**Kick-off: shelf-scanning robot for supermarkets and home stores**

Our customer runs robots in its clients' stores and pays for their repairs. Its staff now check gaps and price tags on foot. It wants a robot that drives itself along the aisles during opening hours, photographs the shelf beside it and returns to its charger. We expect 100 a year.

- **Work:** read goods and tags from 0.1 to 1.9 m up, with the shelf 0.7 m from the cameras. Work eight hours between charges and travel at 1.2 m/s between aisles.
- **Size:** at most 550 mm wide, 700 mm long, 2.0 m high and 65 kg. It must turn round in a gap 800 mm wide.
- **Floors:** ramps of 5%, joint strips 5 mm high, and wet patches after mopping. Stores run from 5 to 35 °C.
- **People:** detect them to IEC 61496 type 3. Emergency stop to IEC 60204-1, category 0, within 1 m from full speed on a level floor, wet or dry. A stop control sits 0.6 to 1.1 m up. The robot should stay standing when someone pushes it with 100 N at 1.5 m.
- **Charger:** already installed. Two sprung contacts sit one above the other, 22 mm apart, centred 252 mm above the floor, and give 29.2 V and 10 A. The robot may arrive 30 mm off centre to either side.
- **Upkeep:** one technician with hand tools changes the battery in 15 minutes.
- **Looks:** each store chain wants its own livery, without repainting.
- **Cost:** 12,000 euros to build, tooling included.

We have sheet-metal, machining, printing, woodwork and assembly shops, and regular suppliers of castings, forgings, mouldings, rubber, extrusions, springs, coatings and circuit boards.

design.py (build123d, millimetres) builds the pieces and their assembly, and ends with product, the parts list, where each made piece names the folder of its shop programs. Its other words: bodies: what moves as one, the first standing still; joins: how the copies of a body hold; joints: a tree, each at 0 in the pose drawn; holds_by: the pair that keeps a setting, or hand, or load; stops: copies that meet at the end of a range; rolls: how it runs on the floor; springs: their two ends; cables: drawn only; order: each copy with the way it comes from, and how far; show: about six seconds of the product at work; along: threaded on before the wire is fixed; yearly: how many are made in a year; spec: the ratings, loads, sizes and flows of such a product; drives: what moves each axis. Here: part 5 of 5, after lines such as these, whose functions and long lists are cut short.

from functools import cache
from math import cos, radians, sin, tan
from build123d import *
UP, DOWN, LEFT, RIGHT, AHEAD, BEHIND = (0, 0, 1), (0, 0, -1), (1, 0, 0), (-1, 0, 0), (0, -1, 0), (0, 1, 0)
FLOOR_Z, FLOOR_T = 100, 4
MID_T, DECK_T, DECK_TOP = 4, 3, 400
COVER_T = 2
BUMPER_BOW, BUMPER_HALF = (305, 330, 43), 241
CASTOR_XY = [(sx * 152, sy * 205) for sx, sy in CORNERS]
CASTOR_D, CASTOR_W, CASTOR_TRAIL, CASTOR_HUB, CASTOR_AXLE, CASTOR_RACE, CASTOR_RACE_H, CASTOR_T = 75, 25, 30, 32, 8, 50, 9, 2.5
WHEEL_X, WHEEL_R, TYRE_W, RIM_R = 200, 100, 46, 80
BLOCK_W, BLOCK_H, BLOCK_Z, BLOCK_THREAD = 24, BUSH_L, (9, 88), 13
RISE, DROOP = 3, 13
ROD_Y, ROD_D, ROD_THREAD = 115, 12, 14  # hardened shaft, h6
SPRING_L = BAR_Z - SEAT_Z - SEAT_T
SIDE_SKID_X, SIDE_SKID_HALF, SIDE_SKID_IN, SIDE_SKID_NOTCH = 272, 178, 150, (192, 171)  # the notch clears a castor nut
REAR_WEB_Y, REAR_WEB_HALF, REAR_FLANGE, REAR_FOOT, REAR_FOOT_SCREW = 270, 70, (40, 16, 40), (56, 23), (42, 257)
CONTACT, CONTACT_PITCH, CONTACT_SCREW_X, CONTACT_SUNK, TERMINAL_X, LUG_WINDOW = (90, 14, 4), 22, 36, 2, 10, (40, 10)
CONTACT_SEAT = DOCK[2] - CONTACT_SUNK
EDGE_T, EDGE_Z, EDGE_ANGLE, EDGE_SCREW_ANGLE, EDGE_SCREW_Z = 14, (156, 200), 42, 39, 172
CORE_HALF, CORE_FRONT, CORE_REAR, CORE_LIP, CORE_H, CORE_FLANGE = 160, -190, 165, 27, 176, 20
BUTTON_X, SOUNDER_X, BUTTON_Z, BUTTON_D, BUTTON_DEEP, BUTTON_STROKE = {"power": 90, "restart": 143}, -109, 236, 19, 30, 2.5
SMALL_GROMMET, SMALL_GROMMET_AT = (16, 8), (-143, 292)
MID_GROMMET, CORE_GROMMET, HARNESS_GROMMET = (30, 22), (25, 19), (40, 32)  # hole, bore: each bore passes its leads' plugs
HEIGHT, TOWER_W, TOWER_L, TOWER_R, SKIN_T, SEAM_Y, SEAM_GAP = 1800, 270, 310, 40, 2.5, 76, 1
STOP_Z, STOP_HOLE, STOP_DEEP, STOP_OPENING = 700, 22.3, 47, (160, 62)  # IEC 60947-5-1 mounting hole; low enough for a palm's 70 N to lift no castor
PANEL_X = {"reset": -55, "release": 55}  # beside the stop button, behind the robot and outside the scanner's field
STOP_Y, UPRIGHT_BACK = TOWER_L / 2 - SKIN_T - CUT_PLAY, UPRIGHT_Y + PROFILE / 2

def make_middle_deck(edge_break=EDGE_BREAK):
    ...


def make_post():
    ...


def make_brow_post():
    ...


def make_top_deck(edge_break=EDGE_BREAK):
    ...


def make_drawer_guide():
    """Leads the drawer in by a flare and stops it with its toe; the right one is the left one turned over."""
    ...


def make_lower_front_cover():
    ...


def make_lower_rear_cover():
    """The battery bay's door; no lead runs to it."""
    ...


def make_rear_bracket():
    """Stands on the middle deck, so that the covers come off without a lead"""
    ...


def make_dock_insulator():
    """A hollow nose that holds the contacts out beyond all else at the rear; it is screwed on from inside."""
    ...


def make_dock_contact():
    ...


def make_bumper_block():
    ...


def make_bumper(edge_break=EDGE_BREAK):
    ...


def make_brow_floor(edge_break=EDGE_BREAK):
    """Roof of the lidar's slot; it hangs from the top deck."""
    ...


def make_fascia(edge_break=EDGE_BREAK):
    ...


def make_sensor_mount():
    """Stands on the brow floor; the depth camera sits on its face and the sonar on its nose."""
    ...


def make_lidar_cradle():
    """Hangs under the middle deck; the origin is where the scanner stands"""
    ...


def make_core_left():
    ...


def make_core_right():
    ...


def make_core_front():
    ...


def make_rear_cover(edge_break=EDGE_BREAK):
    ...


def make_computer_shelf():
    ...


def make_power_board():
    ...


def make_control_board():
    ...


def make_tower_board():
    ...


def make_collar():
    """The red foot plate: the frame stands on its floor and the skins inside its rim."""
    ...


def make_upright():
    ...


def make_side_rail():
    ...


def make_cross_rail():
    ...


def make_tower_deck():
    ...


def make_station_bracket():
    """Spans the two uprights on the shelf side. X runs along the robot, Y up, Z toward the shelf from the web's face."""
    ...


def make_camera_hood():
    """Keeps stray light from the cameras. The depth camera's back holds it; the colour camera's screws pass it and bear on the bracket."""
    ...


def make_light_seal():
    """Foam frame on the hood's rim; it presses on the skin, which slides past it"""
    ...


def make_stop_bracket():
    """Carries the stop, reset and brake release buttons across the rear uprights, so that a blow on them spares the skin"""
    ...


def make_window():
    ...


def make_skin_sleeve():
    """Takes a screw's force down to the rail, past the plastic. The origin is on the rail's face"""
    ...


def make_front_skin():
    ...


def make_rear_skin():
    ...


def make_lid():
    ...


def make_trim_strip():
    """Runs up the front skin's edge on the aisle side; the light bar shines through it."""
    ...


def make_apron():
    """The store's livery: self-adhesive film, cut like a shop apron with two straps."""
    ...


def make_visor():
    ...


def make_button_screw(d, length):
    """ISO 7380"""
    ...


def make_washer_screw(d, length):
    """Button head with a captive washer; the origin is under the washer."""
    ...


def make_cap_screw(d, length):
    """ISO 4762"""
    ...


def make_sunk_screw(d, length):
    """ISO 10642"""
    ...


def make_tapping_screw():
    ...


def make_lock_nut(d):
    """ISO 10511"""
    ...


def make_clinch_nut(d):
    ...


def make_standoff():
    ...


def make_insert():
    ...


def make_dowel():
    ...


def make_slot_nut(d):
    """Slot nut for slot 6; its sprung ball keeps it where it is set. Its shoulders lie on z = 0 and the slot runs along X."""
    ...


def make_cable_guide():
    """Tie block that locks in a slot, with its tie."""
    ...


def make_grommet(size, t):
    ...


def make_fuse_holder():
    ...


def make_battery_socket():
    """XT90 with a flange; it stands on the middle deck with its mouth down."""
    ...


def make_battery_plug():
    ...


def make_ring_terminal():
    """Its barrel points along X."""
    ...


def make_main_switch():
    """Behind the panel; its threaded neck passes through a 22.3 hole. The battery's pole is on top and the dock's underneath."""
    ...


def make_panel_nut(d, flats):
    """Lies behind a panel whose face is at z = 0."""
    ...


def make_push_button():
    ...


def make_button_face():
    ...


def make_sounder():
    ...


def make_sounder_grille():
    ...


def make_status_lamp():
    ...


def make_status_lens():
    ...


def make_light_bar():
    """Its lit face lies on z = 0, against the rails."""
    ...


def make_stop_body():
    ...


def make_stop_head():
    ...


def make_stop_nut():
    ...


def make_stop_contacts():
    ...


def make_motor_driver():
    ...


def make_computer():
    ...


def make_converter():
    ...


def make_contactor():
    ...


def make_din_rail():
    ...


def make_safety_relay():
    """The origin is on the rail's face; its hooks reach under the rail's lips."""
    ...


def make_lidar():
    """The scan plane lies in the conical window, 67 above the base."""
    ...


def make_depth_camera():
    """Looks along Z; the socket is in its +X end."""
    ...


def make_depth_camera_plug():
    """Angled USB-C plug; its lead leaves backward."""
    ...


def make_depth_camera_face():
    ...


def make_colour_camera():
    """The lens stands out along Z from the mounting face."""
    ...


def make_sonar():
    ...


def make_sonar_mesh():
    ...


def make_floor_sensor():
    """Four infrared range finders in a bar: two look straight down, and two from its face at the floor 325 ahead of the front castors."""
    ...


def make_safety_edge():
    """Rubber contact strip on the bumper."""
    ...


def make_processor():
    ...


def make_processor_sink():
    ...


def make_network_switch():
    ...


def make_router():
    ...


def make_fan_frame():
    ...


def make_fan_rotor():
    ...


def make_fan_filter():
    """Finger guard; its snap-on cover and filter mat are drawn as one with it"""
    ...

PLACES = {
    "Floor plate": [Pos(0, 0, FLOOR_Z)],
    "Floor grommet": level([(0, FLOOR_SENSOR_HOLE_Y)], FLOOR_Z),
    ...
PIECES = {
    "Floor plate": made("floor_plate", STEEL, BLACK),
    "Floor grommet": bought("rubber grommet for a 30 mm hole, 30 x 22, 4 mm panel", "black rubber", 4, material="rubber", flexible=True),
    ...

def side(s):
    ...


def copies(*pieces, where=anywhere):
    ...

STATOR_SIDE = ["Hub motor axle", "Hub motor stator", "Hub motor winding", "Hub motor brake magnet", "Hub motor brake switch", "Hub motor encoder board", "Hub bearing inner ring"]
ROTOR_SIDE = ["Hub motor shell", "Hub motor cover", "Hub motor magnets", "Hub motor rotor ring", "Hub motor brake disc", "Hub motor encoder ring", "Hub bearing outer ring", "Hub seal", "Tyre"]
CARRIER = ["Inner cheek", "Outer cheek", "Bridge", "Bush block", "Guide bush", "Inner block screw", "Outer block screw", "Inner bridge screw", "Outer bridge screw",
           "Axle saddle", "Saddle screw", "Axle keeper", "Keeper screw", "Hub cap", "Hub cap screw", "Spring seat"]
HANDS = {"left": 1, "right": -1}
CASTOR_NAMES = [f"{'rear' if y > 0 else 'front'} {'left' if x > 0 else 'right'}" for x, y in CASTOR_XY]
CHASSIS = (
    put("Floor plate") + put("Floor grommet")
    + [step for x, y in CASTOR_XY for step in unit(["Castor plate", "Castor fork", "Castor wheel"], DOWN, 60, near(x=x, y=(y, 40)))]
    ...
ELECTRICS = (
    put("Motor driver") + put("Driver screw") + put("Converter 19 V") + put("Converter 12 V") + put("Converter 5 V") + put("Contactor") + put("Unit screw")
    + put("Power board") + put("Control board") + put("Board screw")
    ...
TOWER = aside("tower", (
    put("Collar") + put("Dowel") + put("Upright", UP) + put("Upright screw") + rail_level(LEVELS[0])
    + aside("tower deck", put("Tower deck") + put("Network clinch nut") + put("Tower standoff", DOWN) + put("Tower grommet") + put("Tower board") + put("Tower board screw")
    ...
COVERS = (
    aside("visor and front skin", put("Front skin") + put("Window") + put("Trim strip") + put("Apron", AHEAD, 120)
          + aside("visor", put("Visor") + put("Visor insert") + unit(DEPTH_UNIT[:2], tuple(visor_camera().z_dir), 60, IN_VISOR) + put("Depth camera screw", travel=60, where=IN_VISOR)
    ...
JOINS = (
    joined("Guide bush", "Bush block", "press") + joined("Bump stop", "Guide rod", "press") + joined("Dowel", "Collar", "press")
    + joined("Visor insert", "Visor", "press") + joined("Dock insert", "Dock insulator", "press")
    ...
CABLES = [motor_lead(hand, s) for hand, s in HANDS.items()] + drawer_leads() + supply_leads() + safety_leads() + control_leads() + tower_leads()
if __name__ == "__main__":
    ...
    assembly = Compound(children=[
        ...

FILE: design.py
        *[at * make_lock_nut(4) for at in PLACES["Strap nut"]],  # Strap nut
        *[at * make_fuse_holder() for at in PLACES["Main fuse"]],  # Main fuse
        *[at * make_lock_nut(4) for at in PLACES["Fuse nut"]],  # Fuse nut
        *[at * make_drawer_guide() for at in PLACES["Drawer guide"]],  # Drawer guide
        *[at * make_button_screw(4, 12) for at in PLACES["Drawer guide screw"]],  # Drawer guide screw
        *[at * make_clinch_nut(5) for at in PLACES["Drawer clinch nut"]],  # Drawer clinch nut
        *[at * make_button_screw(5, 8) for at in PLACES["Drawer screw"]],  # Drawer screw
        *[at * make_battery_socket() for at in PLACES["Battery socket"]],  # Battery socket
        *[at * make_button_screw(3, 8) for at in PLACES["Battery socket screw"]],  # Battery socket screw
        *[at * make_battery_plug() for at in PLACES["Battery plug"]],  # Battery plug
        *[at * make_lower_front_cover() for at in PLACES["Lower front cover"]],  # Lower front cover
        *[at * make_lower_rear_cover() for at in PLACES["Lower rear cover"]],  # Lower rear cover
        *[at * make_button_screw(4, 10) for at in PLACES["Lower cover screw"]],  # Lower cover screw
        *[at * make_floor_sensor() for at in PLACES["Floor sensor"]],  # Floor sensor
        *[at * make_button_screw(4, 10) for at in PLACES["Floor sensor screw"]],  # Floor sensor screw
        *[at * make_rear_bracket() for at in PLACES["Rear bracket"]],  # Rear bracket
        *[at * make_button_screw(4, 6) for at in PLACES["Rear bracket screw"]],  # Rear bracket screw
        *[at * make_standoff() for at in PLACES["Rear standoff"]],  # Rear standoff
        *[at * make_button_screw(3, 8) for at in PLACES["Rear sonar screw"]],  # Rear sonar screw
        *[at * make_washer_screw(3, 5) for at in PLACES["Rear camera screw"]],  # Rear camera screw
        *[at * make_dock_insulator() for at in PLACES["Dock insulator"]],  # Dock insulator
        *[at * make_insert() for at in PLACES["Dock insert"]],  # Dock insert
        *[at * make_dock_contact() for at in PLACES["Dock contact"]],  # Dock contact
        *[at * make_sunk_screw(4, 10) for at in PLACES["Contact screw"]],  # Contact screw
        *[at * make_sunk_screw(4, 12) for at in PLACES["Terminal screw"]],  # Terminal screw
        *[at * make_ring_terminal() for at in PLACES["Ring terminal"]],  # Ring terminal
        *[at * make_lock_nut(4) for at in PLACES["Terminal nut"]],  # Terminal nut
        *[at * make_button_screw(4, 8) for at in PLACES["Dock screw"]],  # Dock screw
        *[at * make_main_switch() for at in PLACES["Main switch"]],  # Main switch
        *[at * make_panel_nut(22, 28) for at in PLACES["Main switch nut"]],  # Main switch nut
        *[at * make_middle_deck() for at in PLACES["Middle deck"]],  # Middle deck
        *[at * make_standoff() for at in PLACES["Deck standoff"]],  # Deck standoff
        *[at * make_grommet(MID_GROMMET, MID_T) for at in PLACES["Deck grommet"]],  # Deck grommet
        *[at * make_bumper_block() for at in PLACES["Bumper block"]],  # Bumper block
        *[at * make_button_screw(5, 12) for at in PLACES["Bumper block screw"]],  # Bumper block screw
        *[at * make_bumper() for at in PLACES["Bumper"]],  # Bumper
        *[at * make_button_screw(5, 12) for at in PLACES["Bumper screw"]],  # Bumper screw
        *[at * make_safety_edge() for at in PLACES["Safety edge"]],  # Safety edge
        *[at * make_button_screw(4, 20) for at in PLACES["Edge screw"]],  # Edge screw
        *[at * make_lock_nut(4) for at in PLACES["Edge nut"]],  # Edge nut
        *[at * make_post() for at in PLACES["Post"]],  # Post
        *[at * make_motor_driver() for at in PLACES["Motor driver"]],  # Motor driver
        *[at * make_computer_shelf() for at in PLACES["Computer shelf"]],  # Computer shelf
        *[at * make_computer() for at in PLACES["Computer"]],  # Computer
        *[at * make_button_screw(4, 8) for at in PLACES["Computer screw"]],  # Computer screw
        *[at * make_converter() for at in PLACES["Converter 19 V"]],  # Converter 19 V
        *[at * make_converter() for at in PLACES["Converter 12 V"]],  # Converter 12 V
        *[at * make_converter() for at in PLACES["Converter 5 V"]],  # Converter 5 V
        *[at * make_contactor() for at in PLACES["Contactor"]],  # Contactor
        *[at * make_button_screw(4, 6) for at in PLACES["Driver screw"]],  # Driver screw
        *[at * make_button_screw(4, 6) for at in PLACES["Shelf screw"]],  # Shelf screw
        *[at * make_button_screw(4, 6) for at in PLACES["Unit screw"]],  # Unit screw
        *[at * make_din_rail() for at in PLACES["Relay rail"]],  # Relay rail
        *[at * make_button_screw(4, 6) for at in PLACES["Relay rail screw"]],  # Relay rail screw
        *[at * make_safety_relay() for at in PLACES["Safety relay"]],  # Safety relay
        *[at * make_power_board() for at in PLACES["Power board"]],  # Power board
        *[at * make_control_board() for at in PLACES["Control board"]],  # Control board
        *[at * make_button_screw(3, 8) for at in PLACES["Board screw"]],  # Board screw
        *[at * make_lidar_cradle() for at in PLACES["Lidar cradle"]],  # Lidar cradle
        *[at * make_lidar() for at in PLACES["Lidar"]],  # Lidar
        *[at * make_button_screw(4, 8) for at in PLACES["Lidar screw"]],  # Lidar screw
        *[at * make_button_screw(4, 6) for at in PLACES["Cradle screw"]],  # Cradle screw
        *[at * make_core_left() for at in PLACES["Core left"]],  # Core left
        *[at * make_core_right() for at in PLACES["Core right"]],  # Core right
        *[at * make_clinch_nut(4) for at in PLACES["Core clinch nut"]],  # Core clinch nut
        *[at * make_button_screw(4, 6) for at in PLACES["Core foot screw"]],  # Core foot screw
        *[at * make_core_front() for at in PLACES["Core front"]],  # Core front
        *[at * make_button_screw(4, 8) for at in PLACES["Core front screw"]],  # Core front screw
        *[at * make_grommet(CORE_GROMMET, COVER_T) for at in PLACES["Core grommet"]],  # Core grommet
        *[at * make_grommet(SMALL_GROMMET, COVER_T) for at in PLACES["Small grommet"]],  # Small grommet
        *[at * make_sounder() for at in PLACES["Sounder"]],  # Sounder
        *[at * make_sounder_grille() for at in PLACES["Sounder grille"]],  # Sounder grille
        *[at * make_panel_nut(BUTTON_D, 22) for at in PLACES["Sounder nut"]],  # Sounder nut
        *[at * make_push_button() for at in PLACES["Push button"]],  # Push button
        *[at * make_button_face() for at in PLACES["Push button face"]],  # Push button face
        *[at * make_panel_nut(BUTTON_D, 22) for at in PLACES["Push button nut"]],  # Push button nut
        *[at * make_rear_cover() for at in PLACES["Rear cover"]],  # Rear cover
        *[at * make_button_screw(4, 8) for at in PLACES["Rear cover screw"]],  # Rear cover screw
        *[at * make_top_deck() for at in PLACES["Top deck"]],  # Top deck
        *[at * make_grommet(HARNESS_GROMMET, DECK_T) for at in PLACES["Harness grommet"]],  # Harness grommet
        *[at * make_button_screw(8, 20) for at in PLACES["Deck screw"]],  # Deck screw
        *[at * make_clinch_nut(8) for at in PLACES["Deck nut"]],  # Deck nut
        *[at * make_brow_floor() for at in PLACES["Brow floor"]],  # Brow floor
        *[at * make_brow_post() for at in PLACES["Brow post"]],  # Brow post
        *[at * make_button_screw(8, 20) for at in PLACES["Brow screw"]],  # Brow screw
        *[at * make_sensor_mount() for at in PLACES["Sensor mount"]],  # Sensor mount
        *[at * make_sunk_screw(4, 16) for at in PLACES["Mount screw"]],  # Mount screw
        *[at * make_lock_nut(4) for at in PLACES["Mount nut"]],  # Mount nut
        *[at * make_sonar() for at in PLACES["Sonar"]],  # Sonar
        *[at * make_sonar_mesh() for at in PLACES["Sonar mesh"]],  # Sonar mesh
        *[at * make_tapping_screw() for at in PLACES["Sonar screw"]],  # Sonar screw
        *[at * make_depth_camera() for at in PLACES["Depth camera"]],  # Depth camera
        *[at * make_depth_camera_face() for at in PLACES["Depth camera face"]],  # Depth camera face
        *[at * make_depth_camera_plug() for at in PLACES["Depth camera plug"]],  # Depth camera plug
        *[at * make_washer_screw(3, 8) for at in PLACES["Depth camera screw"]],  # Depth camera screw
        *[at * make_fascia() for at in PLACES["Fascia"]],  # Fascia
        *[at * make_clinch_nut(5) for at in PLACES["Fascia clinch nut"]],  # Fascia clinch nut
        *[at * make_button_screw(5, 8) for at in PLACES["Fascia screw"]],  # Fascia screw
        *[at * make_collar() for at in PLACES["Collar"]],  # Collar
        *[at * make_dowel() for at in PLACES["Dowel"]],  # Dowel
        *[at * make_cap_screw(8, 25) for at in PLACES["Tower bolt"]],  # Tower bolt
        *[at * make_upright() for at in PLACES["Upright"]],  # Upright
        *[at * make_sunk_screw(5, 20) for at in PLACES["Upright screw"]],  # Upright screw
        *[at * make_side_rail() for at in PLACES["Side rail"]],  # Side rail
        *[at * make_button_screw(5, 16) for at in PLACES["Side rail screw"]],  # Side rail screw
        *[at * make_cross_rail() for at in PLACES["Cross rail"]],  # Cross rail
        *[at * make_button_screw(5, 16) for at in PLACES["Cross rail screw"]],  # Cross rail screw
        *[at * make_cable_guide() for at in PLACES["Cable guide"]],  # Cable guide
        *[at * make_light_bar() for at in PLACES["Light bar"]],  # Light bar
        *[at * make_slot_nut(4) for at in PLACES["Light bar nut"]],  # Light bar nut
        *[at * make_button_screw(4, 12) for at in PLACES["Light bar screw"]],  # Light bar screw
        *[at * make_tower_deck() for at in PLACES["Tower deck"]],  # Tower deck
        *[at * make_slot_nut(4) for at in PLACES["Tower deck nut"]],  # Tower deck nut
        *[at * make_washer_screw(4, 8) for at in PLACES["Tower deck screw"]],  # Tower deck screw
        *[at * make_grommet(HARNESS_GROMMET, COVER_T) for at in PLACES["Tower grommet"]],  # Tower grommet
        *[at * make_standoff() for at in PLACES["Tower standoff"]],  # Tower standoff
        *[at * make_tower_board() for at in PLACES["Tower board"]],  # Tower board
        *[at * make_button_screw(3, 8) for at in PLACES["Tower board screw"]],  # Tower board screw
        *[at * make_network_switch() for at in PLACES["Network switch"]],  # Network switch
        *[at * make_router() for at in PLACES["Router"]],  # Router
        *[at * make_clinch_nut(4) for at in PLACES["Network clinch nut"]],  # Network clinch nut
        *[at * make_button_screw(4, 8) for at in PLACES["Network screw"]],  # Network screw
        *[at * make_station_bracket() for at in PLACES["Station bracket"]],  # Station bracket
        *[at * make_clinch_nut(3) for at in PLACES["Station nut"]],  # Station nut
        *[at * make_cap_screw(3, 20) for at in PLACES["Station screw"]],  # Station screw
        *[at * make_camera_hood() for at in PLACES["Camera hood"]],  # Camera hood
        *[at * make_colour_camera() for at in PLACES["Colour camera"]],  # Colour camera
        *[at * make_button_screw(3, 8) for at in PLACES["Colour camera screw"]],  # Colour camera screw
        *[at * make_standoff() for at in PLACES["Station standoff"]],  # Station standoff
        *[at * make_processor() for at in PLACES["Image processor"]],  # Image processor
        *[at * make_processor_sink() for at in PLACES["Processor heat sink"]],  # Processor heat sink
        *[at * make_button_screw(3, 8) for at in PLACES["Processor screw"]],  # Processor screw

        *[at * make_light_seal() for at in PLACES["Light seal"]],  # Light seal
        *[at * make_window() for at in PLACES["Window"]],  # Window
        *[at * make_front_skin() for at in PLACES["Front skin"]],  # Front skin
        *[at * make_rear_skin() for at in PLACES["Rear skin"]],  # Rear skin
        *[at * make_slot_nut(3) for at in PLACES["Skin nut"]],  # Skin nut
        *[at * make_skin_sleeve() for at in PLACES["Skin sleeve"]],  # Skin sleeve
        *[at * make_sunk_screw(3, 8) for at in PLACES["Skin screw"]],  # Skin screw
        *[at * make_lid() for at in PLACES["Lid"]],  # Lid
        *[at * make_slot_nut(3) for at in PLACES["Lid nut"]],  # Lid nut
        *[at * make_sunk_screw(3, 8) for at in PLACES["Lid screw"]],  # Lid screw
        *[at * make_trim_strip() for at in PLACES["Trim strip"]],  # Trim strip
        *[at * make_apron() for at in PLACES["Apron"]],  # Apron
        *[at * make_visor() for at in PLACES["Visor"]],  # Visor
        *[at * make_insert() for at in PLACES["Visor insert"]],  # Visor insert
        *[at * make_washer_screw(4, 10) for at in PLACES["Visor screw"]],  # Visor screw
        *[at * make_fan_frame() for at in PLACES["Fan"]],  # Fan
        *[at * make_fan_rotor() for at in PLACES["Fan rotor"]],  # Fan rotor
        *[at * make_fan_filter() for at in PLACES["Fan filter"]],  # Fan filter
        *[at * make_button_screw(4, 40) for at in PLACES["Fan screw"]],  # Fan screw
        *[at * make_lock_nut(4) for at in PLACES["Fan nut"]],  # Fan nut
        *[at * make_status_lamp() for at in PLACES["Status lamp"]],  # Status lamp
        *[at * make_status_lens() for at in PLACES["Status lamp lens"]],  # Status lamp lens
        *[at * make_panel_nut(22, 28) for at in PLACES["Status lamp nut"]],  # Status lamp nut
        *[at * make_stop_bracket() for at in PLACES["Stop bracket"]],  # Stop bracket
        *[at * make_slot_nut(4) for at in PLACES["Stop bracket nut"]],  # Stop bracket nut
        *[at * make_washer_screw(4, 8) for at in PLACES["Stop bracket screw"]],  # Stop bracket screw
        *[at * make_stop_body() for at in PLACES["Stop button body"]],  # Stop button body
        *[at * make_stop_head() for at in PLACES["Stop button head"]],  # Stop button head
        *[at * make_stop_nut() for at in PLACES["Stop button nut"]],  # Stop button nut
        *[at * make_stop_contacts() for at in PLACES["Stop button contacts"]],  # Stop button contacts
        *[at * make_push_button() for at in PLACES["Reset button"]],  # Reset button
        *[at * make_button_face() for at in PLACES["Reset button face"]],  # Reset button face
        *[at * make_panel_nut(BUTTON_D, 22) for at in PLACES["Reset button nut"]],  # Reset button nut
        *[at * make_push_button() for at in PLACES["Release button"]],  # Release button
        *[at * make_button_face() for at in PLACES["Release button face"]],  # Release button face
        *[at * make_panel_nut(BUTTON_D, 22) for at in PLACES["Release button nut"]],  # Release button nut
    ])

product = {
    "name": "Shelf-scanning retail robot",
    "yearly": 100,
    "pieces": PIECES,
    "bodies": {
        "frame": ["Floor plate-1"],
        **{f"{hand} carrier": copies(*CARRIER, *STATOR_SIDE, where=side(s)) for hand, s in HANDS.items()},
        **{f"{hand} wheel": copies(*ROTOR_SIDE, where=side(s)) for hand, s in HANDS.items()},
        **{f"{name} fork": [f"Castor fork-{k}"] for k, name in enumerate(CASTOR_NAMES, 1)},
        **{f"{name} castor": [f"Castor wheel-{k}"] for k, name in enumerate(CASTOR_NAMES, 1)},
        **{f"{hand} hand release": copies("Hub motor release spindle", where=side(s)) for hand, s in HANDS.items()},
        **{f"{name} button": [face] for name, face in zip(BUTTON_X | PANEL_X, copies("Push button face", "Reset button face", "Release button face"))},
        "stop button": ["Stop button head-1"],
    },
    "joins": JOINS,
    "joints": [
        *[{"name": f"{hand} suspension", "type": "slide", "on": "frame", "moves": f"{hand} carrier", "at": [s * WHEEL_X, ROD_Y, WHEEL_R + BLOCK_Z[1]], "axis": UP,
           "range": [-DROOP, RISE]} for hand, s in HANDS.items()],
        *[{"name": f"{hand} wheel", "type": "hinge", "on": f"{hand} carrier", "moves": f"{hand} wheel", "at": [s * WHEEL_X, 0, WHEEL_R], "axis": LEFT} for hand, s in HANDS.items()],
        *[{"name": f"{hand} hand release", "type": "hinge", "on": f"{hand} carrier", "moves": f"{hand} hand release", "at": [s * WHEEL_X, 0, WHEEL_R], "axis": [s, 0, 0], "range": [0, 90],
           "holds_by": copies("Hub motor release spindle", "Hub motor axle", where=side(s))} for hand, s in HANDS.items()],
        *[{"name": f"{name} swivel", "type": "hinge", "on": "frame", "moves": f"{name} fork", "at": [x, y, FLOOR_Z], "axis": UP} for name, (x, y) in zip(CASTOR_NAMES, CASTOR_XY)],
        *[{"name": f"{name} roll", "type": "hinge", "on": f"{name} fork", "moves": f"{name} castor", "at": [x, y + CASTOR_TRAIL, CASTOR_D / 2], "axis": LEFT}
          for name, (x, y) in zip(CASTOR_NAMES, CASTOR_XY)],
        *[{"name": f"{name} button", "type": "slide", "on": "frame", "moves": f"{name} button", "at": [x, CORE_FRONT, BUTTON_Z], "axis": BEHIND, "range": [0, BUTTON_STROKE]} for name, x in BUTTON_X.items()],
        *[{"name": f"{name} button", "type": "slide", "on": "frame", "moves": f"{name} button", "at": [x, STOP_Y, STOP_Z], "axis": AHEAD, "range": [0, BUTTON_STROKE]} for name, x in PANEL_X.items()],
        {"name": "stop button", "type": "slide", "on": "frame", "moves": "stop button", "at": [0, STOP_Y, STOP_Z], "axis": AHEAD, "range": [0, 5]},
    ],
    "stops": [stop for k, hand in zip((1, 3), HANDS) for stop in (
        {"joint": f"{hand} suspension", "at": RISE, "between": [f"Spring seat-{k}", f"Bump stop-{k}"]},
        {"joint": f"{hand} suspension", "at": -DROOP, "between": [f"Bush block-{2 * k - 1}", f"Rod foot-{k}"]})],
    "springs": [{"copy": f"Spring-{k}", "from": [f"{'left' if at.position.X > 0 else 'right'} carrier", list(at.position)], "to": ["frame", list(at.position + Vector(0, 0, SPRING_L))]}
                for k, at in enumerate(PLACES["Spring"], 1)],
    # direct drive: 116 rpm is 1.2 m/s
    "drives": [{"joint": f"{hand} wheel", "by": [f"Hub motor stator-{k}", f"Hub motor magnets-{k}"], "rated": 5, "peak": 12, "speed": 696, "brake": True} for k, hand in enumerate(HANDS, 1)],
    "rolls": {"along": AHEAD, "wheels": [[f"{hand} wheel", f"Tyre-{k}"] for k, hand in enumerate(HANDS, 1)] + [[f"{name} roll", f"Castor wheel-{k}"] for k, name in enumerate(CASTOR_NAMES, 1)]},
    "cables": CABLES,
    "order": CHASSIS + ELECTRICS + TOWER + COVERS,
    "show": [
        {"move": {"roll": 500}, "seconds": 1.4},
        {"move": {"roll": 620, "left suspension": RISE, "right suspension": RISE}, "seconds": 0.5},
        {"move": {"roll": 740, "left suspension": 0, "right suspension": 0}, "seconds": 0.5},
        {"move": {"roll": 1200}, "seconds": 1.4},
        {"move": {f"{name} swivel": 180 for name in CASTOR_NAMES}, "seconds": 1},
        {"move": {"roll": 1125}, "seconds": 1.5},
    ],
    "spec": {"grams": 64500, "size": [2 * SIDE_SKID_X, BUMPER_BOW[0] + EDGE_T + REAR_WEB_Y + CONTACT_SEAT + CONTACT[2], HEIGHT], "volts": 25.2, "watts": 120, "run_hours": 8},
}
